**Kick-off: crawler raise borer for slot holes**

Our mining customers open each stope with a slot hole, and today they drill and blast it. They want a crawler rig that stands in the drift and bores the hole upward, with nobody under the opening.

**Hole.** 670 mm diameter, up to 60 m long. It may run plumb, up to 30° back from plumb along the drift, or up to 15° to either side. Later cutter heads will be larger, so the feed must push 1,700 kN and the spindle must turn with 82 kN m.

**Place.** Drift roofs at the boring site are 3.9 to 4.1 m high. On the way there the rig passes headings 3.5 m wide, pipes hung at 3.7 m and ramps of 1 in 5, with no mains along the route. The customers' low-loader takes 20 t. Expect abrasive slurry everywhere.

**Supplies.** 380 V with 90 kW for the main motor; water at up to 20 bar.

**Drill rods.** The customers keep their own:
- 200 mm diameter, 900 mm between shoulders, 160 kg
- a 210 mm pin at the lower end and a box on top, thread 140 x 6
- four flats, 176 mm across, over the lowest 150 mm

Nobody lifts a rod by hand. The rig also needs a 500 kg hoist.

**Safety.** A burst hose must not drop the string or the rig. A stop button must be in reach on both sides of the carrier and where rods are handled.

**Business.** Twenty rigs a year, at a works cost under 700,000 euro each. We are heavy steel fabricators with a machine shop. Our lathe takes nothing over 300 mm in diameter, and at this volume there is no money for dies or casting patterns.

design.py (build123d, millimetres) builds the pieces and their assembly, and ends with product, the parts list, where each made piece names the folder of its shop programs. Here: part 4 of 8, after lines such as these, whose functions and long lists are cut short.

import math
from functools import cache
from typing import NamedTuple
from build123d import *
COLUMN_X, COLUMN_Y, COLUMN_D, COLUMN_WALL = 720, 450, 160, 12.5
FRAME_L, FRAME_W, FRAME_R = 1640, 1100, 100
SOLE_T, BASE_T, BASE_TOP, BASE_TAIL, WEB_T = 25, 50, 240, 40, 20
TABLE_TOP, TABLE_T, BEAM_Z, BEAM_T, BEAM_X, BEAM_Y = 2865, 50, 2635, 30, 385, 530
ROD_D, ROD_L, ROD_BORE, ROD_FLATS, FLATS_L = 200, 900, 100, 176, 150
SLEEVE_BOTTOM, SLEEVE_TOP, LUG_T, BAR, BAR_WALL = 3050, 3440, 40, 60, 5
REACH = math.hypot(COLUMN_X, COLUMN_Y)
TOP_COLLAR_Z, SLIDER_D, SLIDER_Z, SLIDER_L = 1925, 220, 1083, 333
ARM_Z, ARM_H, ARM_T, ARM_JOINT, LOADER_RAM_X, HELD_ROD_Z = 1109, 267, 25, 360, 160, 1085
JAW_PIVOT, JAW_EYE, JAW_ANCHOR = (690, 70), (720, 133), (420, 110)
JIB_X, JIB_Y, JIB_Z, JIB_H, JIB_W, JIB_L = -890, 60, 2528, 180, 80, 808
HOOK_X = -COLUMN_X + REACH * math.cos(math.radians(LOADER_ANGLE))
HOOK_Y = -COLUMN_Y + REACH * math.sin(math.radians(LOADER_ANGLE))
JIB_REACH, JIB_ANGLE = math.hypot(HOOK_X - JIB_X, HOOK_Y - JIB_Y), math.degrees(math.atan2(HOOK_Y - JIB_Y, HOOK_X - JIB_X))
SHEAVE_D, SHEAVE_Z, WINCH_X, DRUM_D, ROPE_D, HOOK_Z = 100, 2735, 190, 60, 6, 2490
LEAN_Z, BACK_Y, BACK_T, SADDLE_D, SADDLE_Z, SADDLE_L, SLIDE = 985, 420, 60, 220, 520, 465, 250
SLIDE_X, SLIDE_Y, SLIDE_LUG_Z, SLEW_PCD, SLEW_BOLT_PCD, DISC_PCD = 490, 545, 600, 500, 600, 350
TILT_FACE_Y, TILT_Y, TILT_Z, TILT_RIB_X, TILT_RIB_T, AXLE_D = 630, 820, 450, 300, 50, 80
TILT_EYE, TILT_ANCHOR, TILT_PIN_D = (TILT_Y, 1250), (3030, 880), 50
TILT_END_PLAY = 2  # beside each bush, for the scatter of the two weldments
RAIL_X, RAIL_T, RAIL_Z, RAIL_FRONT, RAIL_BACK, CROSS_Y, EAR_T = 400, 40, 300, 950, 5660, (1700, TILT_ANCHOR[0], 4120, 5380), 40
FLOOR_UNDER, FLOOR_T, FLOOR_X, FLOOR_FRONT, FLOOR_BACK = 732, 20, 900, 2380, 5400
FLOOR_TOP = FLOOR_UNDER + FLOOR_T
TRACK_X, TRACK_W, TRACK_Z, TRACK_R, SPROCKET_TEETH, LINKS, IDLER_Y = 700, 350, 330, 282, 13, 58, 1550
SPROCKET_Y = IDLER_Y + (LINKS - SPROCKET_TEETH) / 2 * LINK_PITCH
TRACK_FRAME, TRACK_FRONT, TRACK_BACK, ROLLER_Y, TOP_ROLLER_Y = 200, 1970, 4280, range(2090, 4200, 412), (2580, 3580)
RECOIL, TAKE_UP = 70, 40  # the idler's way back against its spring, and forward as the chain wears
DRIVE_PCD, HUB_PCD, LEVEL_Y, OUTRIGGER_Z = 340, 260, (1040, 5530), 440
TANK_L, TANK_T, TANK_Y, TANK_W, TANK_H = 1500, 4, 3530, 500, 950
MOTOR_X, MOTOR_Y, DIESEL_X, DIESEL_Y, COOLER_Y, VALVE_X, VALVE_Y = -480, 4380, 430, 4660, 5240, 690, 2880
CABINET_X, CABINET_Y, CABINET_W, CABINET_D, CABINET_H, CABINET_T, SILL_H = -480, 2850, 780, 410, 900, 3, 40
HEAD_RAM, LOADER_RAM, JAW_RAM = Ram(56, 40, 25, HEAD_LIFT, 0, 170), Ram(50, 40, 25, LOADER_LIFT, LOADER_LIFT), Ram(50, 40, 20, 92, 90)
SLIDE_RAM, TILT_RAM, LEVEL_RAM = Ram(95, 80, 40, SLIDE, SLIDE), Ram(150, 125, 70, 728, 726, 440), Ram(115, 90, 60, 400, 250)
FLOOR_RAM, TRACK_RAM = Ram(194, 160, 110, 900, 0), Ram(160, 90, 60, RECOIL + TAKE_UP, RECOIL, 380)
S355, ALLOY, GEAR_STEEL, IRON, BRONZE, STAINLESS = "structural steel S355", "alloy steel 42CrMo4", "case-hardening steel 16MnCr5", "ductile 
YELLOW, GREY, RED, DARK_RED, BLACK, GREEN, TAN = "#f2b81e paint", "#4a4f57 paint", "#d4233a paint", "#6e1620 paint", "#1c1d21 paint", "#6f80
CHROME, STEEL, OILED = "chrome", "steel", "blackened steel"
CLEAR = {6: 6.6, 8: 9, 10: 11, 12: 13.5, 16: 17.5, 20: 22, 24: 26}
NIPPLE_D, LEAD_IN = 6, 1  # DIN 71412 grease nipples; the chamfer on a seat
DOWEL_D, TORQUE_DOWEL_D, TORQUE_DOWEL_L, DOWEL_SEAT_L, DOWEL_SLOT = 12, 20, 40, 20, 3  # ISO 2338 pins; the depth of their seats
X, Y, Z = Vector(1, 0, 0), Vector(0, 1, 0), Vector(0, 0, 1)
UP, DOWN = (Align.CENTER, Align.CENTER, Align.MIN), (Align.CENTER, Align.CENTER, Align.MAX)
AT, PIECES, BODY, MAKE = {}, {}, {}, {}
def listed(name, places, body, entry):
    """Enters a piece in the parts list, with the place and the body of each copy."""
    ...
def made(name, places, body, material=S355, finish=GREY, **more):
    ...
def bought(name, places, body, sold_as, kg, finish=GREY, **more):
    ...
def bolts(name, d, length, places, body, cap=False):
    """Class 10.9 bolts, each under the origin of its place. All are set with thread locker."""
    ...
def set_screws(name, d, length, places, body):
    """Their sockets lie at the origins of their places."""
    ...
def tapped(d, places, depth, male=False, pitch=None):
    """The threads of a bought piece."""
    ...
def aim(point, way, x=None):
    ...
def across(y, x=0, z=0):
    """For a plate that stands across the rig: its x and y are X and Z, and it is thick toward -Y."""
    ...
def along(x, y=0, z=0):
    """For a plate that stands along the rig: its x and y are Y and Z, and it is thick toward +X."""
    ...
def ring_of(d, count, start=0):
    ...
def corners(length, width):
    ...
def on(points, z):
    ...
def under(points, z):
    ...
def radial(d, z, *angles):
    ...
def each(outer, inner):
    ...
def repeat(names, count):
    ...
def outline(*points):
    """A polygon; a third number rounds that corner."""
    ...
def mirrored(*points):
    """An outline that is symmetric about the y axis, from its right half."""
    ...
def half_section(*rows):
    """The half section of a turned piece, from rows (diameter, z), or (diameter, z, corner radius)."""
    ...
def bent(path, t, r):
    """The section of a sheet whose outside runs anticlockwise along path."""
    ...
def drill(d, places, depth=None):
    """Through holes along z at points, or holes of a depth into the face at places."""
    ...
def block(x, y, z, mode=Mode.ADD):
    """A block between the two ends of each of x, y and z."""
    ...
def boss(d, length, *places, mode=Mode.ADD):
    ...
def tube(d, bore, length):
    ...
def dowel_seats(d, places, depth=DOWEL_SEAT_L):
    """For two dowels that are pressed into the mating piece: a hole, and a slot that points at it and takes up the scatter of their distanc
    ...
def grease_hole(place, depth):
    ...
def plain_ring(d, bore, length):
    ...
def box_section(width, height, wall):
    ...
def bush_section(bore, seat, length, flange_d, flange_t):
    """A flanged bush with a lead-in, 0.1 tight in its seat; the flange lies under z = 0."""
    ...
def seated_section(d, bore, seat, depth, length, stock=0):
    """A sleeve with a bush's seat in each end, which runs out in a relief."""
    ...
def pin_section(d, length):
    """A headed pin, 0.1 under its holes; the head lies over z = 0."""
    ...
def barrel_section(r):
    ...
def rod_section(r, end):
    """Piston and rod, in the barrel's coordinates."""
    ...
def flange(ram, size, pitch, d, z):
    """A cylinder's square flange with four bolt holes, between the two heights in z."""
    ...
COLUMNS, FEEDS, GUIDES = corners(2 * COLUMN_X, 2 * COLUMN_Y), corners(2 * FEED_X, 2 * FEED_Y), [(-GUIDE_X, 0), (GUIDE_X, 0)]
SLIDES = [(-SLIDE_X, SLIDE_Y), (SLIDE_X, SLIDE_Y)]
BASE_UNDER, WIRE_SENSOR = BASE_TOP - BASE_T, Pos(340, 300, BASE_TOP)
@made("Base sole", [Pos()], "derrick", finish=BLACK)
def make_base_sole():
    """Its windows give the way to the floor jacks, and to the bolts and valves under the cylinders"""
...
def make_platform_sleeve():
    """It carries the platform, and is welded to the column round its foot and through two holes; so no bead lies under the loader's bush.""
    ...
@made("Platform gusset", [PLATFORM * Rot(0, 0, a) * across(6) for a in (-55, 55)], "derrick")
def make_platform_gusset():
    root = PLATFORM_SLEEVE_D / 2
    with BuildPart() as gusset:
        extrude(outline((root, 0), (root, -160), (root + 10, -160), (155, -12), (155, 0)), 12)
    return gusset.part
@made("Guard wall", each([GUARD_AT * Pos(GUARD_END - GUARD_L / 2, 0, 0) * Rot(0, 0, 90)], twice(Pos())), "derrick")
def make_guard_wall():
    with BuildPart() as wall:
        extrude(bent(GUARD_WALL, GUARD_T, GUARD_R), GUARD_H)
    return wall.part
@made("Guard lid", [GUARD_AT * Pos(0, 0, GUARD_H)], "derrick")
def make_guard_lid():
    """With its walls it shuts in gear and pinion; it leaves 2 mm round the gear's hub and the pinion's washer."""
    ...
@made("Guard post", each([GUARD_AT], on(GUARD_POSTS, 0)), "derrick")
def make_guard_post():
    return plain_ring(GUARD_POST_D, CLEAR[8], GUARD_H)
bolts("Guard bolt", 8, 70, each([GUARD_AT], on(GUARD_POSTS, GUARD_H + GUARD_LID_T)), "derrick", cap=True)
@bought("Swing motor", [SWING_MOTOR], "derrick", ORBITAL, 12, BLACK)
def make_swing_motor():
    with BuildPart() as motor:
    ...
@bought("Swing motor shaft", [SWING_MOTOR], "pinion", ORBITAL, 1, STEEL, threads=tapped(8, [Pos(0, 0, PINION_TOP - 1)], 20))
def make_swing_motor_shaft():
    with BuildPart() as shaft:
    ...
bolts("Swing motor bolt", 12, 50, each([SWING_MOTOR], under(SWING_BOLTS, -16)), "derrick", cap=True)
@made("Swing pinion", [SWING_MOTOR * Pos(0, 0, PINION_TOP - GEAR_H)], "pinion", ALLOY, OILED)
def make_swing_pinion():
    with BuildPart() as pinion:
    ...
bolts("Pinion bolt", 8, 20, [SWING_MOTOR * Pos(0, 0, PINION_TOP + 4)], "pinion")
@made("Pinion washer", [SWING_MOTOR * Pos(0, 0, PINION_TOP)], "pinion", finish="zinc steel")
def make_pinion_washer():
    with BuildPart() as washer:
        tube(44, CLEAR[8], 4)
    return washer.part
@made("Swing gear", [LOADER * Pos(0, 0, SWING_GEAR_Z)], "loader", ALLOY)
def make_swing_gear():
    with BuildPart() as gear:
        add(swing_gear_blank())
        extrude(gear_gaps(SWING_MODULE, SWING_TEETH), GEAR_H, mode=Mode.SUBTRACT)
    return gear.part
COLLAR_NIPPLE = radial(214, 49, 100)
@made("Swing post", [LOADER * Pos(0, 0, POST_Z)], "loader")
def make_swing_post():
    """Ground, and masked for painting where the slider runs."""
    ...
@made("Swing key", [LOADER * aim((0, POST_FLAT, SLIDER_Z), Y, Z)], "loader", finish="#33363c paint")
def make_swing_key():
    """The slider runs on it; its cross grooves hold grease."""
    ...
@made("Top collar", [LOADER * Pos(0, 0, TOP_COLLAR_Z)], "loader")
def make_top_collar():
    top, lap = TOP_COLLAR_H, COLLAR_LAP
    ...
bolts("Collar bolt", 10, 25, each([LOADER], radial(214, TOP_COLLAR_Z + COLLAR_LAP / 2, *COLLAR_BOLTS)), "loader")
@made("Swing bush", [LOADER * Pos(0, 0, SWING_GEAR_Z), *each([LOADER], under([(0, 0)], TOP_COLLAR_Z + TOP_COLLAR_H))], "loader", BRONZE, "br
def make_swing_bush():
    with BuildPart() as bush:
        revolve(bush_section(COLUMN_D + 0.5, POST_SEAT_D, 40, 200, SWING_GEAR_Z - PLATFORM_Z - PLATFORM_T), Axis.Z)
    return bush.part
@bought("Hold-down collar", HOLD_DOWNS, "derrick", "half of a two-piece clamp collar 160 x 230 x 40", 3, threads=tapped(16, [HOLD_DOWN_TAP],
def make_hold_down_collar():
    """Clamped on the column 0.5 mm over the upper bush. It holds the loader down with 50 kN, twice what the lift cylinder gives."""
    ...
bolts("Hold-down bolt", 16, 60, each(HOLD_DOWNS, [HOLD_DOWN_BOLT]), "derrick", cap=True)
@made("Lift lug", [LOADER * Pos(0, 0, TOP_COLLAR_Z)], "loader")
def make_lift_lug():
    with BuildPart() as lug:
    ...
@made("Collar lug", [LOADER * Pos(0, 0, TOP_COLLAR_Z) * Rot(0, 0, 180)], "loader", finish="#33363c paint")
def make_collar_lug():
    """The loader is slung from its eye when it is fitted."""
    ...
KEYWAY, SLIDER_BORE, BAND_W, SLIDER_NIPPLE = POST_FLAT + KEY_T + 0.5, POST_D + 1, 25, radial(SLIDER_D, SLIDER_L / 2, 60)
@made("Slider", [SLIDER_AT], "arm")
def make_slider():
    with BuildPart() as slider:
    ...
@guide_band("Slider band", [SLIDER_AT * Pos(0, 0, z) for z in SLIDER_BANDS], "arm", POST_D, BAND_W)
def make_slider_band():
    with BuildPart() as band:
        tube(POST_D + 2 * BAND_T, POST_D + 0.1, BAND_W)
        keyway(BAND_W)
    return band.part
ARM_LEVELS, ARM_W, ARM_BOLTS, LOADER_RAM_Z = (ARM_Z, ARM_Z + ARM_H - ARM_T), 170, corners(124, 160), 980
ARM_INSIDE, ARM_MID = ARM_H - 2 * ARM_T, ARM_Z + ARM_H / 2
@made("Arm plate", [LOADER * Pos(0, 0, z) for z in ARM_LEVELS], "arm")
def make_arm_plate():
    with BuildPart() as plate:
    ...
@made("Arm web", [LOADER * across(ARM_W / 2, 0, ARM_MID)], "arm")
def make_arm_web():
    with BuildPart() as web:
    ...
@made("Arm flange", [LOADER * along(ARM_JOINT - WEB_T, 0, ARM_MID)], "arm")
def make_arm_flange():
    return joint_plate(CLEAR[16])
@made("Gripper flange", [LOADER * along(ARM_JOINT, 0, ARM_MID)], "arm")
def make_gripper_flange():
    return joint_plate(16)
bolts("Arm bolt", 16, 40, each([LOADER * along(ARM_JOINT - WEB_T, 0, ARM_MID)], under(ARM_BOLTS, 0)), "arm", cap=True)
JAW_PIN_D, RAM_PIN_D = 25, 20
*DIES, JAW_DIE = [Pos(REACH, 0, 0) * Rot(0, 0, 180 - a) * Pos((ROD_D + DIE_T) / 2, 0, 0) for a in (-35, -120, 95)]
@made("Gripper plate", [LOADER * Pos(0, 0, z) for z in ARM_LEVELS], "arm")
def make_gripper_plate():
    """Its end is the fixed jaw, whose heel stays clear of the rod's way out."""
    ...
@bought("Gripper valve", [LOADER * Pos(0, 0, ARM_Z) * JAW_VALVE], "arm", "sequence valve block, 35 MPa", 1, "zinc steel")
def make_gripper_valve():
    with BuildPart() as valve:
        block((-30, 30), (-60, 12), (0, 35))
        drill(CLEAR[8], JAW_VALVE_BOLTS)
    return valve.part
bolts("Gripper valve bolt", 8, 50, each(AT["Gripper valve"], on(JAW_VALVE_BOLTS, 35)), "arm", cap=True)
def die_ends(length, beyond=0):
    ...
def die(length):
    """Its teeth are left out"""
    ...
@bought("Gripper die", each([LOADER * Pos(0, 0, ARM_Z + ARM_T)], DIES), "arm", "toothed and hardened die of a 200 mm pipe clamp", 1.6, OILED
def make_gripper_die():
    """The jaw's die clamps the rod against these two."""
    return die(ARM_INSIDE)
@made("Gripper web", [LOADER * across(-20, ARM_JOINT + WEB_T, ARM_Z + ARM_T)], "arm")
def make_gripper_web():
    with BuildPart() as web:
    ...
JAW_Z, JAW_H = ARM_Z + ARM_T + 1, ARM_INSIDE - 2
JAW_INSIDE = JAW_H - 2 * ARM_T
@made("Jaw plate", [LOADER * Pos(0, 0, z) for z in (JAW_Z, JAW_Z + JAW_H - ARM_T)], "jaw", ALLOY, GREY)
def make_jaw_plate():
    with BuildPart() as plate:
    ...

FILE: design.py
@bought("Jaw die", [LOADER * Pos(0, 0, JAW_Z + ARM_T) * JAW_DIE], "jaw", "short toothed and hardened die of a 200 mm pipe clamp", 1.2, OILED, threads=tapped(8, die_ends(JAW_INSIDE), 20))
def make_jaw_die():
    return die(JAW_INSIDE)


bolts("Die screw", 8, 40, each(AT["Gripper die"], die_ends(ARM_INSIDE, ARM_T)) + each(AT["Jaw die"], die_ends(JAW_INSIDE, ARM_T)), ["arm"] * 4 + ["jaw"] * 2, cap=True)


@made("Jaw bar", [LOADER * Pos(REACH, 0, JAW_Z + ARM_T) * Rot(0, 0, -2) * across(128)], "jaw")
def make_jaw_bar():
    with BuildPart() as bar:
        block((-75, -12), (0, JAW_INSIDE), (0, WEB_T))
    return bar.part


def rod_stub(d, length):
    """A length of bar with its ends chamfered, under z = 0."""
    return half_section((0, 0), (d - 2, 0), (d, -1), (d, 1 - length), (d - 2, -length), (0, -length))


def pin_ends(length):
    return [Pos(), *under([(0, 0)], -length)]


def plain_pin(d, length):
    with BuildPart() as pin:
        revolve(rod_stub(d, length), Axis.Z)
        drill(8, pin_ends(length), 24)
    return pin.part

@made("Jaw pin", [LOADER * Pos(*JAW_PIVOT, ARM_Z + ARM_H)], "arm", ALLOY, "zinc steel")
def make_jaw_pin():
    return plain_pin(JAW_PIN_D, ARM_H)


@made("Anchor pin", [LOADER * Pos(*JAW_ANCHOR, ARM_Z + ARM_H)], "arm", ALLOY, "zinc steel")
def make_anchor_pin():
    return plain_pin(RAM_PIN_D, ARM_H)


def eye_pin_blank(stock=0):
    with BuildPart() as blank:
        revolve(half_section((0, 0), (RAM_PIN_D - 2, 0), (RAM_PIN_D + 2 * stock, 1 + stock), (RAM_PIN_D + 2 * stock, JAW_H - 1 - stock), (RAM_PIN_D - 2, JAW_H), (0, JAW_H)), Axis.Z)
    return blank.part


@made("Eye pin", [LOADER * Pos(*JAW_EYE, JAW_Z)], "jaw", ALLOY, STEEL)
def make_eye_pin():
    """Pressed into both jaw plates."""
    return eye_pin_blank(0.025)


JAW_SPAN, JAW_WAY = math.dist(JAW_ANCHOR, JAW_EYE), (Vector(*JAW_EYE) - Vector(*JAW_ANCHOR)).normalized()
JAW_RAM_AT = LOADER * aim(Vector(*JAW_ANCHOR, ARM_MID) + JAW_WAY * 24, JAW_WAY, Z)


def cross_tube(z, length):
    """The eye of a small cylinder, along x."""
    boss(36, length, along(-length / 2, 0, z))
    boss(RAM_PIN_D + 0.2, length, along(-length / 2, 0, z), mode=Mode.SUBTRACT)


@bought("Jaw barrel", [JAW_RAM_AT], "jaw barrel", JAW_RAM.name, 2.6)
def make_jaw_barrel():
    with BuildPart() as barrel:
        revolve(barrel_section(JAW_RAM), Axis.Z)
        boss(28, 12, (0, 0, -12))
        cross_tube(-24, ARM_INSIDE - 1)
    return barrel.part


@bought("Jaw rod", [JAW_RAM_AT], "jaw rod", JAW_RAM.name, 1.3, CHROME)
def make_jaw_rod():
    with BuildPart() as rod:
        revolve(rod_section(JAW_RAM, JAW_SPAN - 36), Axis.Z)
        cross_tube(JAW_SPAN - 24, JAW_INSIDE - 1)
    return rod.part


LOADER_RAM_AT, ARM_TOP = LOADER * Pos(LOADER_RAM_X, 0, LOADER_RAM_Z), ARM_Z + ARM_H


@bought("Loader barrel", [LOADER_RAM_AT], "arm", LOADER_RAM.name, 4)
def make_loader_barrel():
    with BuildPart() as barrel:
        flange(LOADER_RAM, 76, SMALL_PITCH, 8, (ARM_TOP - LOADER_RAM_Z, ARM_TOP - LOADER_RAM_Z + 12))
        revolve(barrel_section(LOADER_RAM), Axis.Z)
        with Locations(*radial(LOADER_RAM.outer - 8, LOADER_RAM.length - 30, 0, 180)):  # banjos
            Cylinder(13, 26, align=UP)
    return barrel.part


@bought("Loader rod", [LOADER_RAM_AT], "loader", LOADER_RAM.name, 2, CHROME, threads=tapped(12, [Pos(0, 0, TOP_COLLAR_Z - LOADER_RAM_Z)], 25))
def make_loader_rod():
    with BuildPart() as rod:
        revolve(rod_section(LOADER_RAM, TOP_COLLAR_Z - LOADER_RAM_Z), Axis.Z)
        drill(12, [Pos(0, 0, TOP_COLLAR_Z - LOADER_RAM_Z)], 25)
    return rod.part


bolts("Loader ram bolt", 8, 30, each([LOADER * Pos(LOADER_RAM_X, 0, 0)], on(corners(SMALL_PITCH, SMALL_PITCH), ARM_TOP + 12)), "arm", cap=True)
bolts("Lift lug bolt", 12, 45, [LOADER * Pos(LOADER_RAM_X, 0, TOP_COLLAR_Z + ARM_T)], "loader")

# ---------------------------------------------------------------- jib

JIB = Pos(JIB_X, JIB_Y, 0) * Rot(0, 0, JIB_ANGLE)  # x runs along the boom
JIB_TOP, JIB_TAIL, SHEAVE_X, CHEEK_GAP = JIB_Z + JIB_H, 70, JIB_REACH - SHEAVE_D / 2, JIB_W / 2
ACTUATOR, ACTUATOR_D = "double-vane rotary actuator 150 deg, 5.2 kN m at 35 MPa, with load-holding valve", 136
ACTUATOR_BOLTS, OUTPUT_BOLTS, WINCH_BOLTS, ROOT_T = ring_of(96, 6), corners(60, 110), corners(96, 110), 15
ACTUATOR_Z, BRACKET_T = JIB_TOP + ROOT_T, 35
ACTUATOR_H = TABLE_TOP - ACTUATOR_Z
ACTUATOR_DOWELS, OUTPUT_DOWELS, ACTUATOR_DOWEL_IN, OUTPUT_DOWEL_IN = ring_of(96, 2, 90), ring_of(110, 2, 90), 22, 26


@made("Jib bracket", [Pos(JIB_X, JIB_Y, TABLE_TOP)], "derrick")
def make_jib_bracket():
    """Laps 60 mm onto the table."""
    edge = -FRAME_L / 2 - JIB_X
    with BuildPart() as bracket:
        extrude(outline((edge, -150), (edge + 60, -150), (edge + 60, 150), (edge, 150), (-70, 70, 45), (-70, -70, 45)), BRACKET_T)
        drill(CLEAR[12], ACTUATOR_BOLTS)
        dowel_seats(TORQUE_DOWEL_D, under(ACTUATOR_DOWELS, 0))
    return bracket.part


@bought("Jib actuator", [Pos(JIB_X, JIB_Y, ACTUATOR_Z)], "derrick", ACTUATOR, 11, threads=tapped(12, on(ACTUATOR_BOLTS, ACTUATOR_H), 24))
def make_jib_actuator():
    with BuildPart() as actuator:
        revolve(half_section((60.2, 34), (ACTUATOR_D, 34), (ACTUATOR_D, ACTUATOR_H), (0, ACTUATOR_H), (0, 80), (76.2, 80), (76.2, 60), (60.2, 60)), Axis.Z)
        drill(12, on(ACTUATOR_BOLTS, ACTUATOR_H), 24)
        drill(TORQUE_DOWEL_D, on(ACTUATOR_DOWELS, ACTUATOR_H), ACTUATOR_DOWEL_IN)
    return actuator.part


@bought("Jib spindle", [JIB * Pos(0, 0, ACTUATOR_Z)], "jib", ACTUATOR, 4, STEEL, threads=tapped(12, under(OUTPUT_BOLTS, 0), 24))
def make_jib_spindle():
    with BuildPart() as spindle:
        revolve(half_section((0, 0), (146, 0), (146, 33.5), (60, 33.5), (60, 60.1), (76, 60.1), (76, 79.9), (0, 79.9)), Axis.Z)
        drill(12, under(OUTPUT_BOLTS, 0), 24)
        drill(TORQUE_DOWEL_D, under(OUTPUT_DOWELS, 0), OUTPUT_DOWEL_IN)
    return spindle.part


JIB_DOWELS = each([JIB], on(OUTPUT_DOWELS, ACTUATOR_Z + OUTPUT_DOWEL_IN - TORQUE_DOWEL_L)) + each([Pos(JIB_X, JIB_Y, 0)], on(ACTUATOR_DOWELS, TABLE_TOP - ACTUATOR_DOWEL_IN))


@listed("Jib dowel", JIB_DOWELS, repeat(["jib", "derrick"], 2), {"bought": "ISO2338 20x40"})
def make_jib_dowel():
    """Two in each of the actuator's flanges take its 5.2 kN m, at 170 MPa, whatever the screws' grip"""
    with BuildPart() as dowel:
        Cylinder(TORQUE_DOWEL_D / 2, TORQUE_DOWEL_L, align=UP)
    return dowel.part


bolts("Actuator bolt", 12, 55, each([Pos(JIB_X, JIB_Y, 0)], on(ACTUATOR_BOLTS, TABLE_TOP + BRACKET_T)), "derrick", cap=True)
bolts("Jib root bolt", 12, 35, each([JIB], under(OUTPUT_BOLTS, JIB_TOP)), "jib", cap=True)


@made("Jib boom", [JIB * along(-JIB_TAIL, 0, JIB_Z + JIB_H / 2)], "jib", finish="#2c2f35 paint")
def make_jib_boom():
    with BuildPart() as boom:
        extrude(box_section(JIB_W, JIB_H, 6), JIB_L + JIB_TAIL)
    return boom.part


@made("Jib root", [JIB * Pos(0, 0, JIB_TOP)], "jib", finish="#2c2f35 paint")
def make_jib_root():
    with BuildPart() as root:
        extrude(outline((-JIB_TAIL, -75, 30), (WINCH_X + 70, -75, 15), (WINCH_X + 70, 75, 15), (-JIB_TAIL, 75, 30)), ROOT_T)
        drill(CLEAR[12], OUTPUT_BOLTS)
        dowel_seats(TORQUE_DOWEL_D, on(OUTPUT_DOWELS, ROOT_T), ROOT_T)
        drill(8, [(WINCH_X + x, y) for x, y in WINCH_BOLTS])
    return root.part


WINCH, WINCH_AT, DRUM_Z, WINCH_MOTOR_L = "winch 500 kg with 80 cc orbital hydraulic motor and brake", JIB * Pos(WINCH_X, 0, ACTUATOR_Z), 46, 110
DRUM_END, WINCH_SIDE = 47, 57  # the drum takes 14 turns in one layer


@bought("Winch", [WINCH_AT], "jib", WINCH, 7.5, BLACK)
def make_winch():
    with BuildPart() as winch:
        block((-60, 60), (-68, 68), (0, 6))
        for side in (-1, 1):
            block((-32, 32), (DRUM_END * side, WINCH_SIDE * side), (6, DRUM_Z))
            boss(64, WINCH_SIDE - DRUM_END, aim((0, DRUM_END * side, DRUM_Z), Y * side))
        boss(76, WINCH_MOTOR_L, aim((0, -WINCH_SIDE, DRUM_Z), -Y))
        boss(20, 2 * DRUM_END, aim((0, -DRUM_END, DRUM_Z), Y))
        drill(CLEAR[8], WINCH_BOLTS)
    return winch.part


@bought("Winch drum", [WINCH_AT * aim((0, 0, DRUM_Z), Y)], "drum", WINCH, 1.6, STEEL)
def make_winch_drum():
    core, end, half = DRUM_D - ROPE_D, DRUM_END - 0.2, DRUM_END - 5
    with BuildPart() as drum:
        revolve(half_section((20.2, -end), (78, -end), (78, -half), (core, -half), (core, half), (78, half), (78, end), (20.2, end)), Axis.Z)
    return drum.part


bolts("Winch bolt", 8, 20, each([WINCH_AT], on(WINCH_BOLTS, 6)), "jib", cap=True)
HEAD_END = JIB_REACH + 14


@made("Sheave cheek", [JIB * across(y) for y in (-CHEEK_GAP, CHEEK_GAP + 10)], "jib", finish=RED)
def make_sheave_cheek():
    with BuildPart() as cheek:
        extrude(outline((JIB_L - 30, JIB_Z + 15), (HEAD_END, JIB_Z + 15), (HEAD_END, 2835, 15), (JIB_L + 10, 2835, 25), (JIB_L - 30, JIB_TOP + 30)), 10)
        drill(RAM_PIN_D + 0.1, [(SHEAVE_X, SHEAVE_Z)])
    return cheek.part


@made("Sheave nose", [JIB * along(HEAD_END, 0, JIB_Z + 15)], "jib", finish=RED)
def make_sheave_nose():
    with BuildPart() as nose:
        block((-CHEEK_GAP - 10, CHEEK_GAP + 10), (0, 270), (0, 8))
        with BuildSketch():
            with Locations((0, 95)):
                SlotOverall(150, 60, rotation=90)
        extrude(amount=8, mode=Mode.SUBTRACT)
    return nose.part


@made("Sheave", [JIB * across(0, SHEAVE_X, SHEAVE_Z)], "sheave", BRONZE, "bronze")
def make_sheave():
    half, core, bore = CHEEK_GAP - 0.5, SHEAVE_D - ROPE_D, RAM_PIN_D + 0.1
    with BuildPart() as sheave:
        revolve(half_section((bore, -half), (40, -half), (40, -9), (110, -9), (110, -3.5), (core, -3.5), (core, 3.5), (110, 3.5), (110, 9), (40, 9), (40, half), (bore, half)), Axis.Z)
    return sheave.part


SHEAVE_PIN = JIB * across(-CHEEK_GAP - 10, SHEAVE_X, SHEAVE_Z)


@made("Sheave pin", [SHEAVE_PIN], "jib", ALLOY, "zinc steel")
def make_sheave_pin():
    return plain_pin(RAM_PIN_D, JIB_W + 20)

PIN_ENDS, PIN_BODIES = each(AT["Jaw pin"] + AT["Anchor pin"], pin_ends(ARM_H)) + each([SHEAVE_PIN], pin_ends(JIB_W + 20)), ["arm"] * 4 + ["jib"] * 2


@made("Pin washer", PIN_ENDS, PIN_BODIES, finish="zinc steel")
def make_pin_washer():
    with BuildPart() as washer:
        tube(38, CLEAR[8], 4)
    return washer.part


bolts("Pin bolt", 8, 20, each(PIN_ENDS, [Pos(0, 0, 4)]), PIN_BODIES)
HOOK = Pos(HOOK_X, HOOK_Y, HOOK_Z)


@bought("Hook block", [HOOK], "hook", "swivel hook block 500 kg, with shackle and internal pipe lifter", 4, "#d9788a paint")
def make_hook_block():
    """The lifter hangs released in the rod's box; its expanding jaws are left out"""
    low = HELD_ROD_Z + ROD_L - HOOK_Z
    with BuildPart() as hook:
        revolve(half_section((0, 0), (30, 0), (56, -14), (56, -40), (24, -50), (24, -62), (0, -62)), Axis.Z)
        for z, r, plane in ((-84, 34, Plane.XZ), (-140, 36, Plane.YZ), (-212, 44, Plane.XZ)):
            with BuildSketch(plane), Locations((0, z)):
                Circle(r)
                Circle(r - 16, mode=Mode.SUBTRACT)
            extrude(amount=8.5, both=True)
        revolve(half_section((0, -248), (16, -248), (16, low + 75), (34, low + 70), (34, low + 55), (16, low + 50), (16, low - 5), (126, low - 8), (126, low - 25), (0, low - 25)), Axis.Z)
    return hook.part


# ---------------------------------------------------------------- saddle, slewing drive and tilt frame

BACK = across(BACK_Y + BACK_T, 0, LEAN_Z)  # x and y are X and Z about the lean axis
SLEW_BOLTS, SLEW_FEET, DISC_BOLTS = ring_of(SLEW_PCD, 20, 9), ring_of(SLEW_BOLT_PCD, 16, 11.25), ring_of(DISC_PCD, 8, 22.5)
SLEW_L, BOSS_T, SLIDE_PITCH = TILT_FACE_Y - BACK_Y - BACK_T, 40, 92
SLEW = "heavy twin-worm slewing drive 21 inch, 90:1, 80 kN m, self-locking, with two hydraulic motors"
SLING_BOLTS = [(s * 400, z) for s in (-1, 1) for z in (-275, -210, -145, -80)]


@made("Back plate", [BACK], "saddle", finish="#5b5e66 paint")
def make_back_plate():
    edge, low = COLUMN_X - SADDLE_D / 2, 506 - LEAN_Z
    with BuildPart() as plate:
        extrude(mirrored((240, low + 100, 200), (465, low), (edge, low + 20), (edge, -20), (335, -20, 20), (335, 0)), BACK_T)
        Cylinder(335, BACK_T, align=UP)
        Hole(150)
        drill(CLEAR[20], SLEW_BOLTS)
        drill(8, on(DISC_BOLTS, BACK_T), 22)
        drill(6, on([(530, z) for z in (-100, -160)], BACK_T), 18)
        drill(20, on(SLING_BOLTS, BACK_T), 42)
    return plate.part


bolts("Sling bolt", 20, 35, each([BACK], on(SLING_BOLTS, BACK_T)), "saddle")  # they keep the threads clean in which the derrick's lifting brackets go


@made("Slew boss", [BACK * Pos(0, 0, BACK_T)], "saddle", finish=BLACK)
def make_slew_boss():
    with BuildPart() as ring:
        tube(590, 400, BOSS_T)
        drill(CLEAR[20], SLEW_BOLTS)
        drill(33, on(SLEW_BOLTS, BOSS_T), 21)
    return ring.part


bolts("Slew bolt", 20, 110, each([BACK], on(SLEW_BOLTS, BACK_T + BOSS_T - 21)), "saddle", cap=True)


@made("Slew cover", [BACK * Pos(0, 0, BACK_T)], "saddle", finish="#a9adb8 paint")
def make_slew_cover():
    with BuildPart() as cover:
        Cylinder(198, 8, align=UP)
        drill(CLEAR[8], DISC_BOLTS)
    return cover.part


bolts("Slew cover bolt", 8, 20, each([BACK], on(DISC_BOLTS, BACK_T + 8)), "saddle")


@bought("Inclinometer", [BACK * Pos(530, -130, BACK_T)], "saddle", "two-axis inclinometer, CAN, 24 V 1 W, IP67", 0.3, BLACK)
def make_inclinometer():
    with BuildPart() as sensor:
        block((-25, 25), (-38, 38), (0, 5))
        block((-25, 25), (-22, 22), (5, 28))
        drill(CLEAR[6], [(0, -30), (0, 30)])
    return sensor.part


bolts("Inclinometer screw", 6, 16, each([BACK], on([(530, z) for z in (-100, -160)], BACK_T + 5)), "saddle", cap=True)
REAR_COLUMNS, SADDLE_SEAT_D, SADDLE_SEAT_L, SADDLE_NIPPLE = COLUMNS[2:], 180, 82, radial(SADDLE_D, SADDLE_L / 2, 90)


def saddle_sleeve_blank(stock=0):
    with BuildPart() as blank:
        revolve(seated_section(SADDLE_D, 170, SADDLE_SEAT_D, SADDLE_SEAT_L, SADDLE_L, stock), Axis.Z)
    return blank.part


@made("Saddle sleeve", on(REAR_COLUMNS, SADDLE_Z), "saddle")
def make_saddle_sleeve():
    """Its seats are honed in line after welding."""
    with BuildPart() as sleeve:
        add(saddle_sleeve_blank())
        grease_hole(*SADDLE_NIPPLE, 26)
    return sleeve.part


@made("Saddle bush", on(REAR_COLUMNS, SADDLE_Z) + under(REAR_COLUMNS, SADDLE_Z + SADDLE_L), "saddle", BRONZE, "bronze")
def make_saddle_bush():
    with BuildPart() as bush:
        revolve(bush_section(COLUMN_D + 0.6, SADDLE_SEAT_D, SADDLE_SEAT_L - 2, 204, 16), Axis.Z)
        boss(COLUMN_D + 12, SCRAPER_W, (0, 0, -12), mode=Mode.SUBTRACT)
    return bush.part


@bought("Saddle scraper", each(AT["Saddle bush"], [Pos(0, 0, -12)]), "saddle", "scraper seal 160 x 172 x 6", 0.03, "blue plastic", material="TPU")
def make_saddle_scraper():
    return plain_ring(COLUMN_D + 12, COLUMN_D, SCRAPER_W)


@made("Slide lug", on(SLIDES, SLIDE_LUG_Z), "saddle")
def make_slide_lug():
    with BuildPart() as lug:
        extrude(mirrored((110, BACK_Y + BACK_T - SLIDE_Y), (66, 66, 15)), LUG_T)
        Hole(SLIDE_RAM.rod / 2 + 2)
        drill(16, corners(SLIDE_PITCH, SLIDE_PITCH))
    return lug.part


SLIDE_TOP = SLIDE_LUG_Z + LUG_T + SLIDE_RAM.length
SLIDE_RAMS = under(SLIDES, SLIDE_TOP)


@bought("Slide barrel", SLIDE_RAMS, "saddle", SLIDE_RAM.name, 10, BLACK)
def make_slide_barrel():
    with BuildPart() as barrel:
        flange(SLIDE_RAM, 124, SLIDE_PITCH, 16, (SLIDE_RAM.length - 20, SLIDE_RAM.length))
        revolve(barrel_section(SLIDE_RAM), Axis.Z)
    return barrel.part


@bought("Slide rod", SLIDE_RAMS, "derrick", SLIDE_RAM.name, 5.5, CHROME, threads=tapped(24, [Pos(0, 0, SLIDE_TOP - BASE_TOP)], 48))
def make_slide_rod():
    with BuildPart() as rod:
        revolve(rod_section(SLIDE_RAM, SLIDE_TOP - BASE_TOP), Axis.Z)
        drill(24, [Pos(0, 0, SLIDE_TOP - BASE_TOP)], 48)
    return rod.part


bolts("Slide ram bolt", 16, 50, each(on(SLIDES, SLIDE_LUG_Z + LUG_T + 20), on(corners(SLIDE_PITCH, SLIDE_PITCH), 0)), "saddle", cap=True)
bolts("Slide rod bolt", 24, 90, under(SLIDES, BASE_UNDER), "derrick")
SLEW_AT, WORM_X, WORM_Z, WORM_MOTOR_D = across(TILT_FACE_Y, 0, LEAN_Z), 356, 70, 110


@bought("Slew housing", [SLEW_AT], "tilt frame", SLEW, 190, "#c8424e paint", threads=tapped(20, under(SLEW_FEET, 0), 40))
def make_slew_housing():
    with BuildPart() as housing:
        revolve(half_section((560.4, 0), (660, 0), (660, 100), (640, 115), (560.4, 115), (560.4, 80), (576.4, 80), (576.4, 50), (560.4, 50)), Axis.Z)
        boss(130, 420, *[aim((x, -130, WORM_Z), Y) for x in (-WORM_X, WORM_X)])
        boss(WORM_MOTOR_D, 180, *[aim((x, 290, WORM_Z), Y) for x in (-WORM_X, WORM_X)])
        drill(20, under(SLEW_FEET, 0), 40)
    return housing.part


@bought("Slew ring", [SLEW_AT], "saddle", SLEW, 85, BLACK, threads=tapped(20, on(SLEW_BOLTS, SLEW_L), 40))
def make_slew_ring():
    with BuildPart() as ring:
        revolve(half_section((440, 10), (560, 10), (560, 50.2), (576, 50.2), (576, 79.8), (560, 79.8), (560, SLEW_L), (440, SLEW_L)), Axis.Z)
        drill(20, on(SLEW_BOLTS, SLEW_L), 40)
    return ring.part


TILT_FACE_T = 60


@made("Tilt face", [across(TILT_FACE_Y + TILT_FACE_T, 0, LEAN_Z)], "tilt frame", finish=DARK_RED)
def make_tilt_face():
    with BuildPart() as face:
        extrude(mirrored((250, 300 - LEAN_Z, 60), (396, 400 - LEAN_Z, 60), (396, 0), (360, 200), (360, 340, 30)), TILT_FACE_T)
        Hole(150)
        drill(CLEAR[20], SLEW_FEET)
    return face.part


bolts("Slew foot bolt", 20, 90, each([SLEW_AT], under(SLEW_FEET, -TILT_FACE_T)), "tilt frame", cap=True)


@made("Tilt stiffener", [along(x - 12.5, TILT_FACE_Y) for x in (-280, -170, 170, 280)], "tilt frame", finish=DARK_RED)
def make_tilt_stiffener():
    with BuildPart() as rib:
        extrude(outline((0, 365), (0, 640), (-14, 640), (-32, 590), (-32, 400), (-14, 365)), 25)
    return rib.part


@made("Tilt bumper", [across(TILT_FACE_Y, 0, 430)], "tilt frame", finish="#8c2c36 paint")
def make_tilt_bumper():
    with BuildPart() as bumper:
        block((-110, 110), (-35, 35), (0, 30))
    return bumper.part


TILT_SEAT_D, TILT_RAM_X, RIB_FOOT = 96, TILT_RIB_X + 10 + TILT_RIB_T / 2, TILT_FACE_Y + TILT_FACE_T
TILT_RIBS, TILT_NIPPLE = [along(s * TILT_RAM_X - TILT_RIB_T / 2) for s in (-1, 1)], [aim((TILT_Y + 90, TILT_Z, TILT_RIB_T / 2), X)]


@made("Tilt rib", TILT_RIBS, "tilt frame", finish=DARK_RED)
def make_tilt_rib():
    with BuildPart() as rib:
        extrude(outline((RIB_FOOT, 365), (TILT_Y + 90, 365, 70), (TILT_Y + 90, 600), (TILT_Y + 50, 1130), (TILT_Y + 62, TILT_EYE[1] + 62, 55), (RIB_FOOT, TILT_EYE[1] + 62)), TILT_RIB_T)
        drill(TILT_SEAT_D, [(TILT_Y, TILT_Z)])
        drill(TILT_PIN_D, [TILT_EYE])
        grease_hole(*TILT_NIPPLE, 44)
        drill(22, [(y, z) for y in (740, 830) for z in (600, 850, 1100)])  # for hose ties
    return rib.part


@made("Tilt bush", [aim((s * (TILT_RAM_X + TILT_RIB_T / 2), TILT_Y, TILT_Z), -X * s, Y) for s in (-1, 1)], "tilt frame", BRONZE, "bronze")
def make_tilt_bush():
    with BuildPart() as bush:
        revolve(bush_section(AXLE_D + 0.3, TILT_SEAT_D, TILT_RIB_T - 1, 130, RAIL_X - TILT_RAM_X - TILT_RIB_T / 2 - TILT_END_PLAY), Axis.Z)
        boss(AXLE_D + 3, 8, (0, 0, TILT_RIB_T / 2 - 4), mode=Mode.SUBTRACT)  # for grease
        drill(7, radial(TILT_SEAT_D + 1, TILT_RIB_T / 2, 0), 10)
    return bush.part


GREASED = {"Guide sleeve": GUIDE_NIPPLE, "Collector sleeve": COLLECTOR_NIPPLE, "Saddle sleeve": SADDLE_NIPPLE, "Slider": SLIDER_NIPPLE, "Top collar": COLLAR_NIPPLE, "Tilt rib": TILT_NIPPLE}


@bought("Grease nipple", [at for name, spot in GREASED.items() for at in each(AT[name], spot)], [body for name in GREASED for body in BODY[name]], "grease nipple M6, DIN 71412 A", 0.003, "zinc steel",
        threads=tapped(NIPPLE_D, [Pos()], 5.5, True))
def make_grease_nipple():
    with BuildPart() as nipple:
        revolve(half_section((0, -5.5), (NIPPLE_D, -5.5), (NIPPLE_D, 3), (4.5, 5), (6.5, 7.5), (4.5, 10), (0, 10)), Axis.Z)
        with BuildSketch():
            RegularPolygon(3.5, 6, major_radius=False)
        extrude(amount=3)
    return nipple.part


TILT_SPAN, TILT_WAY = math.dist(TILT_EYE, TILT_ANCHOR), (Vector(0, *TILT_EYE) - Vector(0, *TILT_ANCHOR)).normalized()
TILT_RAMS = [aim(Vector(s * TILT_RAM_X, *TILT_ANCHOR) + TILT_WAY * 95, TILT_WAY, X) for s in (-1, 1)]
CLEVIS_W = TILT_RIB_T + 52


def clevis(z, way):
    """A cylinder's fork round the pin at z; its back lies toward way."""
    block((-CLEVIS_W / 2, CLEVIS_W / 2), (-48, 48), (z, z + 95 * way))
    boss(96, CLEVIS_W, along(-CLEVIS_W / 2, 0, z))
    block((-TILT_RIB_T / 2 - 1, TILT_RIB_T / 2 + 1), (-50, 50), (z - 50 * way, z + 78 * way), Mode.SUBTRACT)
    boss(TILT_PIN_D + 0.2, CLEVIS_W, along(-CLEVIS_W / 2, 0, z), mode=Mode.SUBTRACT)


@bought("Tilt barrel", TILT_RAMS, ["left tilt barrel", "right tilt barrel"], TILT_RAM.name, 72, BLACK)
def make_tilt_barrel():
    with BuildPart() as barrel:
        revolve(barrel_section(TILT_RAM), Axis.Z)
        clevis(-95, 1)
    return barrel.part


@bought("Tilt rod", TILT_RAMS, ["left tilt rod", "right tilt rod"], TILT_RAM.name, 35, CHROME)
def make_tilt_rod():
    with BuildPart() as rod:
        revolve(rod_section(TILT_RAM, TILT_SPAN - 190), Axis.Z)
        clevis(TILT_SPAN - 95, -1)
    return rod.part


TILT_PINS = [aim((s * (TILT_RAM_X + CLEVIS_W / 2 + 0.5), *p), X * s) for p in (TILT_EYE, TILT_ANCHOR) for s in (-1, 1)]
TILT_PIN_BODIES = repeat(["tilt frame", "carrier"], 2)


@made("Tilt pin", TILT_PINS, TILT_PIN_BODIES, ALLOY, "zinc steel")
def make_tilt_pin():
    with BuildPart() as pin:
        revolve(pin_section(TILT_PIN_D, CLEVIS_W + 1), Axis.Z)
        drill(12, under([(0, 0)], -CLEVIS_W - 1), 36)
    return pin.part


@made("Tilt washer", each(TILT_PINS, under([(0, 0)], -CLEVIS_W - 1)), TILT_PIN_BODIES, finish="zinc steel")
def make_tilt_washer():
    with BuildPart() as washer:
        tube(66, CLEAR[12], 6)
    return washer.part


bolts("Tilt pin bolt", 12, 30, each(TILT_PINS, under([(0, 0)], -CLEVIS_W - 7)), TILT_PIN_BODIES)

# ---------------------------------------------------------------- chassis

RAIL_OUT, RAIL_PASS, CHASE_X, FUEL_PASS = RAIL_X + RAIL_T, (2280, 540), 475, (170, 4050)
EAR_OUT = RAIL_X + EAR_T


@made("Chassis rail", [along(-RAIL_OUT), along(RAIL_X)], "carrier")
def make_chassis_rail():
    with BuildPart() as rail:
        extrude(outline((RAIL_FRONT, RAIL_Z), (RAIL_BACK, RAIL_Z, 60), (RAIL_BACK, 640), (FLOOR_BACK, FLOOR_UNDER), (1250, FLOOR_UNDER), (RAIL_FRONT, 640)), RAIL_T)
        drill(160, [RAIL_PASS])  # for hoses
    return rail.part


@made("Pivot ear", [along(-EAR_OUT), along(RAIL_X)], "carrier")
def make_pivot_ear():
    with BuildPart() as ear:
        extrude(outline((RAIL_FRONT, RAIL_Z), (RAIL_FRONT, 640), (TILT_Y - 100, TILT_Z + 75, 70), (TILT_Y - 100, TILT_Z - 85, 70)), EAR_T)
        drill(AXLE_D + 0.1, [(TILT_Y, TILT_Z)])
        drill(14, [(915, 350), (915, 580), (790, 372), (790, 528)])  # for hose ties
    return ear.part


@made("Tilt axle", [along(-EAR_OUT, TILT_Y, TILT_Z)], "carrier", ALLOY, CHROME)
def make_tilt_axle():
    with BuildPart() as axle:
        Cylinder(AXLE_D / 2, 2 * EAR_OUT, align=UP)
        drill(20, [Rot(180, 0, 0), Pos(0, 0, 2 * EAR_OUT)], 45)
    return axle.part


AXLE_ENDS = [aim((s * EAR_OUT, TILT_Y, TILT_Z), X * s) for s in (-1, 1)]


@made("Axle keeper", AXLE_ENDS, "carrier", finish="zinc steel")
def make_axle_keeper():
    with BuildPart() as keeper:
        tube(110, CLEAR[20], 12)
    return keeper.part


bolts("Axle bolt", 20, 45, each(AXLE_ENDS, [Pos(0, 0, 12)]), "carrier")


@made("Cross plate", [across(y + WEB_T / 2) for y in CROSS_Y], "carrier")
def make_cross_plate():
    with BuildPart() as plate:
        block((-RAIL_X, RAIL_X), (RAIL_Z, FLOOR_UNDER), (0, WEB_T))
    return plate.part


CROSS_MEMBER = (250, 150, 16)


@made("Cross member", [along(-RAIL_X, 1155, RAIL_Z + CROSS_MEMBER[1] / 2)], "carrier")
def make_cross_member():
    """Ties the front outriggers under the tilt frame's sweep: a jack's 220 kN bend it with 62 kN m, to 125 MPa."""
    with BuildPart() as member:
        extrude(box_section(*CROSS_MEMBER), 2 * RAIL_X)
    return member.part


CLEANOUT_D, CLEANOUT_BORE, CLEANOUT_T, CLEANOUT_BOLTS, COVER_T, FUEL_SUMP = 360, 280, 15, ring_of(320, 8, 22.5), 12, (0, 3575)


@made("Belly plate", [Pos(0, 0, RAIL_Z)], "carrier")
def make_belly_plate():
    """Closes the 350 litre fuel tank between the rails. Water and dirt settle in its clean-out, and are drained at the cover's plug."""
    with BuildPart() as belly:
        block((-RAIL_X, RAIL_X), (CROSS_Y[1] + WEB_T / 2, CROSS_Y[2] - WEB_T / 2), (0, 10))
        drill(CLEANOUT_BORE, [FUEL_SUMP])
    return belly.part


HOSE_TRAY_Y, HOSE_TRAY_Z, HOSE_TRAY_T = (1250, 2200), 800, 4
HOSE_TRAY = [(600, 120), (600, 0), (FLOOR_X, 0), (FLOOR_X, 120)]


@made("Hose tray", [across(HOSE_TRAY_Y[1], 0, HOSE_TRAY_Z)], "carrier")
def make_hose_tray():
    """Carries the derrick's hoses and cables over the right track."""
    with BuildPart() as tray:
        extrude(bent(HOSE_TRAY, HOSE_TRAY_T, 8), HOSE_TRAY_Y[1] - HOSE_TRAY_Y[0])
    return tray.part


@made("Tray bracket", [across(y) for y in (1400, 2100)], "carrier")
def make_tray_bracket():
    with BuildPart() as bracket:
        extrude(outline((RAIL_OUT, 640), (RAIL_OUT + 20, 640), (520, 740, 40), (FLOOR_X, 770), (FLOOR_X, HOSE_TRAY_Z), (RAIL_OUT, HOSE_TRAY_Z)), 12)
    return bracket.part


def feet(x, y, length, width):
    return [(x + u, y + v) for u, v in corners(length, width)]


MOTOR_FEET, DIESEL_FEET, COOLER_FEET = feet(MOTOR_X, MOTOR_Y, 457, 419), feet(DIESEL_X, DIESEL_Y, 560, 520), feet(DIESEL_X, COOLER_Y, 640, 190)
TANK_FEET, VALVE_FEET, CABINET_FEET = feet(0, TANK_Y, TANK_L + 90, 380), feet(VALVE_X, VALVE_Y, 300, 660), feet(CABINET_X - CABINET_D / 2, CABINET_Y, 300, 660)
FILLER, FILLER_H, PICK_UP_D, PICK_UP_H, EXTINGUISHER = (0, 3160), 250, 40, 55, (520, 2450)
EXTINGUISHER_FEET = [(EXTINGUISHER[0] + x, EXTINGUISHER[1]) for x in (-85, 85)]


@made("Floor plate", [Pos(0, 0, FLOOR_UNDER)], "carrier")
def make_floor_plate():
    with BuildPart() as floor:
        extrude(mirrored((FLOOR_X, FLOOR_FRONT, 30), (FLOOR_X, FLOOR_BACK)), FLOOR_T)
        drill(20, MOTOR_FEET + DIESEL_FEET)
        drill(12, COOLER_FEET + TANK_FEET + VALVE_FEET + CABINET_FEET + EXTINGUISHER_FEET)
        drill(70, [FILLER])
        drill(PICK_UP_D + 0.4, [FUEL_PASS])
        with BuildSketch(), Locations((CHASE_X, VALVE_Y)):
            SlotOverall(680, 70, rotation=90)  # for hoses
        extrude(amount=FLOOR_T, mode=Mode.SUBTRACT)
    return floor.part


@bought("Fuel filler", [Pos(*FILLER, FLOOR_TOP)], "carrier", "weld-on filler neck 70 x 250 mm with sealed cap and roll-over vent", 2.4, BLACK, material="mild steel S235")
def make_fuel_filler():
    """Its mouth stays over a full tank's level on a ramp of 1 in 5."""
    with BuildPart() as filler:
        revolve(half_section((70, 0), (80, 0), (80, FILLER_H - 25), (96, FILLER_H - 25), (96, FILLER_H), (0, FILLER_H), (0, FILLER_H - 10), (70, FILLER_H - 10)), Axis.Z)
    return filler.part


@bought("Fuel pick-up", [Pos(*FUEL_PASS, FLOOR_TOP)], "carrier", "weld-in fuel pick-up with dip tube, return and two hose unions", 1.1, "zinc steel", material="mild steel S235")
def make_fuel_pick_up():
    """Welded tight all round. Its tube ends 30 mm over the tank's floor."""
    low = RAIL_Z + 40 - FLOOR_TOP
    with BuildPart() as pick_up:
        revolve(half_section((0, -FLOOR_T), (PICK_UP_D, -FLOOR_T), (PICK_UP_D, 0), (64, 0), (64, 25), (0, 25)), Axis.Z)
        boss(16, PICK_UP_H - 25, (-10, 0, 25), (10, 0, 25))
        boss(12, -FLOOR_T - low, (10, 0, low))
        drill(9, [(-10, 0), (10, 0)])
    return pick_up.part


@made("Anchor lug", [along(s * TILT_RAM_X - TILT_RIB_T / 2, TILT_ANCHOR[0], FLOOR_TOP) for s in (-1, 1)], "carrier")
def make_anchor_lug():
    high = TILT_ANCHOR[1] - FLOOR_TOP
    with BuildPart() as lug:
        extrude(outline((-90, 0), (170, 0), (50, high + 58, 50), (-60, high + 58, 55), (-60, 40)), TILT_RIB_T)
        drill(TILT_PIN_D, [(0, high)])
    return lug.part


@made("Anchor bearer", [Pos(s * (RAIL_X - 45), CROSS_Y[1] + y, FLOOR_UNDER) for s in (-1, 1) for y in (-95, 95)], "carrier")
def make_anchor_bearer():
    """Under the lug: takes the tilt cylinder's force from the floor into the rail."""
    with BuildPart() as bearer:
        Box(90, 170, 100, align=DOWN)
    return bearer.part


SIDES, LEVELS = (-1, 1), [(s * TRACK_X, y) for y in LEVEL_Y for s in (-1, 1)]
LEVEL_BODIES, LEVEL_PITCH, LEVEL_TOP = [f"levelling jack {k + 1}" for k in range(4)], 128, 810


@made("Outrigger", [Pos(x, y, OUTRIGGER_Z) * Rot(0, 0, 180 * (x > 0)) for x, y in LEVELS], "carrier")
def make_outrigger():
    with BuildPart() as plate:
        extrude(outline((-95, -120, 30), (TRACK_X - RAIL_OUT, -120), (TRACK_X - RAIL_OUT, 120), (-95, 120, 30)), LUG_T)
        Hole(LEVEL_RAM.outer / 2 + 0.5)
        drill(16, corners(LEVEL_PITCH, LEVEL_PITCH))
    return plate.part


@made("Outrigger gusset", [Pos(x, y, OUTRIGGER_Z + LUG_T) * Rot(0, 0, 180 * (x > 0)) * across(v) for x, y in LEVELS for v in (-85, 105)], "carrier")
def make_outrigger_gusset():
    with BuildPart() as gusset:
        extrude(outline((-40, 0), (TRACK_X - RAIL_OUT, 0), (TRACK_X - RAIL_OUT, 155), (TRACK_X - RAIL_OUT - 30, 155), (-40, 20)), WEB_T)
    return gusset.part


@made("Outrigger knee", [Pos(x, y, OUTRIGGER_Z) * Rot(0, 0, 180 * (x > 0)) * across(v) for x, y in LEVELS[:2] for v in (-85, 115)], "carrier")
def make_outrigger_knee():
    """Takes a front outrigger's moment down to the cross member's lower flange."""
    root = TRACK_X - RAIL_OUT
    with BuildPart() as knee:
        extrude(outline((-40, 0), (-40, -15), (root - 30, -130), (root, -130), (root, 0)), 30)
    return knee.part


@bought("Level barrel", under(LEVELS, LEVEL_TOP), "carrier", LEVEL_RAM.name, 23, BLACK)
def make_level_barrel():
    with BuildPart() as barrel:
        flange(LEVEL_RAM, 164, LEVEL_PITCH, 16, (LEVEL_TOP - OUTRIGGER_Z, LEVEL_TOP - OUTRIGGER_Z + 25))
        revolve(barrel_section(LEVEL_RAM), Axis.Z)
    return barrel.part


@bought("Level rod", under(LEVELS, LEVEL_TOP), LEVEL_BODIES, LEVEL_RAM.name, 13, CHROME, threads=tapped(24, [Pos(0, 0, LEVEL_TOP - 40)], 45))
def make_level_rod():
    with BuildPart() as rod:
        revolve(rod_section(LEVEL_RAM, LEVEL_TOP - 40), Axis.Z)
        drill(24, [Pos(0, 0, LEVEL_TOP - 40)], 45)
    return rod.part


@made("Level foot", on(LEVELS, 0), LEVEL_BODIES, finish=BLACK)
def make_level_foot():
    with BuildPart() as foot:
        revolve(half_section((56, 0), (196, 0), (200, 2), (200, 24), (140, 40), (CLEAR[24], 40), (CLEAR[24], 18), (56, 18)), Axis.Z)
    return foot.part


bolts("Level ram bolt", 16, 55, each(on(LEVELS, 0), under(corners(LEVEL_PITCH, LEVEL_PITCH), OUTRIGGER_Z - 25)), "carrier")
bolts("Level foot bolt", 24, 60, under(LEVELS, 18), LEVEL_BODIES)

# ---------------------------------------------------------------- tracks

TRACK_INSIDE, FRAME_UNDER, ROLLER_BOLTS, ADJUSTER_BOLTS = TRACK_X - TRACK_FRAME / 2, TRACK_Z - TRACK_FRAME / 2, corners(120, 190), corners(140, 140)
LINK_R, TREAD_R = TRACK_R - 39, TRACK_R + 18
DRIVES = [aim((s * TRACK_INSIDE, SPROCKET_Y, TRACK_Z), X * s, -Z) for s in SIDES]  # z points outward
IDLERS = [Pos(s * TRACK_X, IDLER_Y, TRACK_Z) for s in SIDES]
SPROCKET_BODIES, DRIVE_BOLTS, HUB_BOLTS = ["left sprocket", "right sprocket"], ring_of(DRIVE_PCD, 12), ring_of(HUB_PCD, 12)
FINAL_DRIVE, IDLER = "track final drive: piston motor, planetary hub 53:1, spring brake, 14 kN m", "track idler 520 mm with sliding yoke"


@made("Track frame", [aim((s * TRACK_X, TRACK_FRONT, TRACK_Z), Y, X) for s in SIDES], "carrier", finish=BLACK)
def make_track_frame():
    with BuildPart() as frame:
        extrude(box_section(TRACK_FRAME, TRACK_FRAME, 12), TRACK_BACK - TRACK_FRONT)
        drill(12, [aim((u, TRACK_FRAME / 2, y + v - TRACK_FRONT), Y) for y in ROLLER_Y for u, v in ROLLER_BOLTS], 12)
        drill(12, [aim((-u, -TRACK_FRAME / 2, y + v - TRACK_FRONT), -Y) for y in TOP_ROLLER_Y for u, v in ROLLER_BOLTS], 12)
    return frame.part


@made("Track beam", [aim((s * RAIL_OUT, y, RAIL_Z + 55), X * s, Y) for s in SIDES for y in (2255, 3080, 3975)], "carrier", finish=BLACK)
def make_track_beam():
    with BuildPart() as beam:
        extrude(box_section(260, 110, 10), TRACK_INSIDE - RAIL_OUT)
    return beam.part


@made("Frame end", [across(TRACK_FRONT, s * TRACK_X, TRACK_Z) for s in SIDES], "carrier", finish=BLACK)
def make_frame_end():
    with BuildPart() as end:
        block((-TRACK_FRAME / 2, TRACK_FRAME / 2), (-110, 110), (0, WEB_T))
        Hole(TRACK_RAM.outer / 2 + 1)
        drill(16, ADJUSTER_BOLTS)
    return end.part


IDLER_GUIDE_T, TONGUE_L, TONGUE_H = 25, 90, 50


@made("Idler guide", each(IDLERS, [along(-TRACK_FRAME / 2 - IDLER_GUIDE_T), along(TRACK_FRAME / 2)]), "carrier", finish=BLACK)
def make_idler_guide():
    """Laps the frame's side. The yoke's tongue slides in its slot."""
    front, back, frame, half = -TONGUE_L / 2 - TAKE_UP, TONGUE_L / 2 + RECOIL + 10, TRACK_FRONT - IDLER_Y, TONGUE_H / 2 + 0.5
    side = [(back, half, 8), (front, half), (front, 100, 30), (frame - 140, 100), (frame - 20, 74), (frame + 150, 74)]
    with BuildPart() as guide:
        extrude(outline(*side, *[(y, -z, *r) for y, z, *r in reversed(side)]), IDLER_GUIDE_T)
    return guide.part


@made("Drive plate", [along(x, SPROCKET_Y, TRACK_Z) for x in (-TRACK_INSIDE, TRACK_INSIDE - RAIL_T)], "carrier", finish=BLACK)
def make_drive_plate():
    with BuildPart() as plate:
        extrude(outline((-480, -75), (-200, -205, 100), (205, -205, 150), (205, 205, 150), (-200, 205, 100), (-480, 75)), RAIL_T)
        Hole(131)
        drill(16, DRIVE_BOLTS)
    return plate.part


SPROCKET_T, HUB_FACE = 40, TRACK_X - TRACK_INSIDE - 20


@bought("Final drive", DRIVES, "carrier", FINAL_DRIVE, 70, BLACK)
def make_final_drive():
    with BuildPart() as drive:
        revolve(half_section((0, -150), (200, -150), (260, -110), (260, 0), (380, 0), (380, 22), (150, 22), (150, 120), (180, 120), (180, 150), (0, 150)), Axis.Z)
        drill(CLEAR[16], DRIVE_BOLTS)
    return drive.part


@bought("Drive hub", DRIVES, SPROCKET_BODIES, FINAL_DRIVE, 65, BLACK, threads=tapped(16, on(HUB_BOLTS, HUB_FACE), 35))
def make_drive_hub():
    with BuildPart() as hub:
        revolve(half_section((150.4, 24), (296, 24), (296, HUB_FACE), (220, HUB_FACE), (220, 240), (200, 250), (0, 250), (0, 150.2), (180.4, 150.2), (180.4, 119.8), (150.4, 119.8)), Axis.Z)
        drill(16, on(HUB_BOLTS, HUB_FACE), 35)
    return hub.part


bolts("Final drive bolt", 16, 50, each(DRIVES, on(DRIVE_BOLTS, 22)), "carrier", cap=True)


@made("Sprocket", each(DRIVES, [Pos(0, 0, HUB_FACE)]), SPROCKET_BODIES, "wear steel 450 HB", BLACK)
def make_sprocket():
    with BuildPart() as sprocket:
        with BuildSketch():
            Circle(TREAD_R - 0.1)
            with PolarLocations(TRACK_R, SPROCKET_TEETH):
                Circle(23, mode=Mode.SUBTRACT)
                Polygon((-9, -21), (20, -36), (20, 36), (-9, 21), align=None, mode=Mode.SUBTRACT)
        extrude(amount=SPROCKET_T)
        Hole(110.5)
        drill(CLEAR[16], HUB_BOLTS)
    return sprocket.part


bolts("Sprocket bolt", 16, 70, each(DRIVES, on(HUB_BOLTS, HUB_FACE + SPROCKET_T)), repeat(SPROCKET_BODIES, len(HUB_BOLTS)), cap=True)
ADJUSTER, YOKE_BODIES = "track adjuster: recoil spring set to 100 kN, with grease cylinder and bleed valve", ["left yoke", "right yoke"]
ADJUSTER_FRONT, CROSSHEAD_T, ADJUSTER_SEAT_L = TRACK_FRONT - 2 * WEB_T, 45, 30
YOKE_Y, ADJUSTERS = ADJUSTER_FRONT - RECOIL - IDLER_Y, [aim((s * TRACK_X, ADJUSTER_FRONT + TRACK_RAM.length, TRACK_Z), -Y, X) for s in SIDES]
YOKE_SCREW = Pos(0, YOKE_Y - ADJUSTER_SEAT_L / 2, 45)


@bought("Track adjuster", ADJUSTERS, "carrier", ADJUSTER, 42, BLACK)
def make_track_adjuster():
    """Grease pumped in at its valve tightens the chain, and let out slackens it for the master pin. The spring and the grease room inside it are left out"""
    with BuildPart() as adjuster:
        flange(TRACK_RAM, 190, 140, 16, (TRACK_RAM.length - WEB_T, TRACK_RAM.length))
        revolve(barrel_section(TRACK_RAM), Axis.Z)
        boss(16, 22, aim((0, 95, TRACK_RAM.length - WEB_T / 2), Y))  # the grease valve
    return adjuster.part


@bought("Adjuster rod", ADJUSTERS, YOKE_BODIES, ADJUSTER, 7, CHROME)
def make_adjuster_rod():
    with BuildPart() as rod:
        revolve(rod_section(TRACK_RAM, TRACK_RAM.length + RECOIL + ADJUSTER_SEAT_L), Axis.Z)
    return rod.part


bolts("Adjuster bolt", 16, 40, each(ADJUSTERS, on(ADJUSTER_BOLTS, TRACK_RAM.length)), "carrier", cap=True)


@bought("Idler yoke", IDLERS, YOKE_BODIES, IDLER, 27, BLACK, threads=tapped(12, [YOKE_SCREW], 15))
def make_idler_yoke():
    half = TRACK_FRAME / 2 - 1
    with BuildPart() as yoke:
        block((-half, half), (YOKE_Y - CROSSHEAD_T, YOKE_Y), (-45, 45))
        for side in SIDES:
            block((58 * side, half * side), (-50, YOKE_Y - CROSSHEAD_T), (-45, 45))
            block((half * side, (half + IDLER_GUIDE_T) * side), (-TONGUE_L / 2, TONGUE_L / 2), (-TONGUE_H / 2, TONGUE_H / 2))
        boss(60, 120, along(-60))
        drill(TRACK_RAM.rod + 0.2, [aim((0, YOKE_Y, 0), Y)], ADJUSTER_SEAT_L)
        drill(12, [YOKE_SCREW], 17)
    return yoke.part


@bought("Idler wheel", each(IDLERS, [along(0)]), ["left idler", "right idler"], IDLER, 62, BLACK)
def make_idler_wheel():
    """Its rib stands 17 mm between the links' rails."""
    tread, rib = 2 * LINK_R, 2 * LINK_R + 34
    with BuildPart() as wheel:
        revolve(half_section((60.2, -57.5), (130, -57.5), (130, -12), (tread - 50, -12), (tread - 50, -55), (tread, -55), (tread, -21), (rib, -18), (rib, 18), (tread, 21), (tread, 55), (tread - 50, 55), (tread - 50, 12),
                             (130, 12), (130, 57.5), (60.2, 57.5)), Axis.Z)
    return wheel.part


set_screws("Yoke screw", 12, 20, each(IDLERS, [YOKE_SCREW * Pos(0, 0, 5)]), YOKE_BODIES)
ROLLERS = [Pos(s * TRACK_X, y, TRACK_Z) * Rot(0, 180 * (y in TOP_ROLLER_Y), 0) * Pos(0, 0, FRAME_UNDER - TRACK_Z) for s in SIDES for y in (*ROLLER_Y, *TOP_ROLLER_Y)]
ROLLER, ROLLER_D, ROLLER_FLANGE_D, ROLLER_BODIES = "sealed track roller 120 mm with two flanges, on its bracket", 120, 152, [f"roller {k + 1}" for k in range(len(ROLLERS))]
ROLLER_Z = TRACK_FRAME / 2 - LINK_R + ROLLER_D / 2


@bought("Roller bracket", ROLLERS, "carrier", ROLLER, 8.5, BLACK)
def make_roller_bracket():
    with BuildPart() as bracket:
        block((-100, 100), (-115, 115), (-20, 0))
        block((-74, 74), (-52, 52), (-20, 0), Mode.SUBTRACT)
        for side in SIDES:
            block((78 * side, 100 * side), (-28, 28), (ROLLER_Z - 28, -20))
        boss(44, 160, along(-80, 0, ROLLER_Z))
        drill(CLEAR[12], on(ROLLER_BOLTS, 0), 20)
    return bracket.part
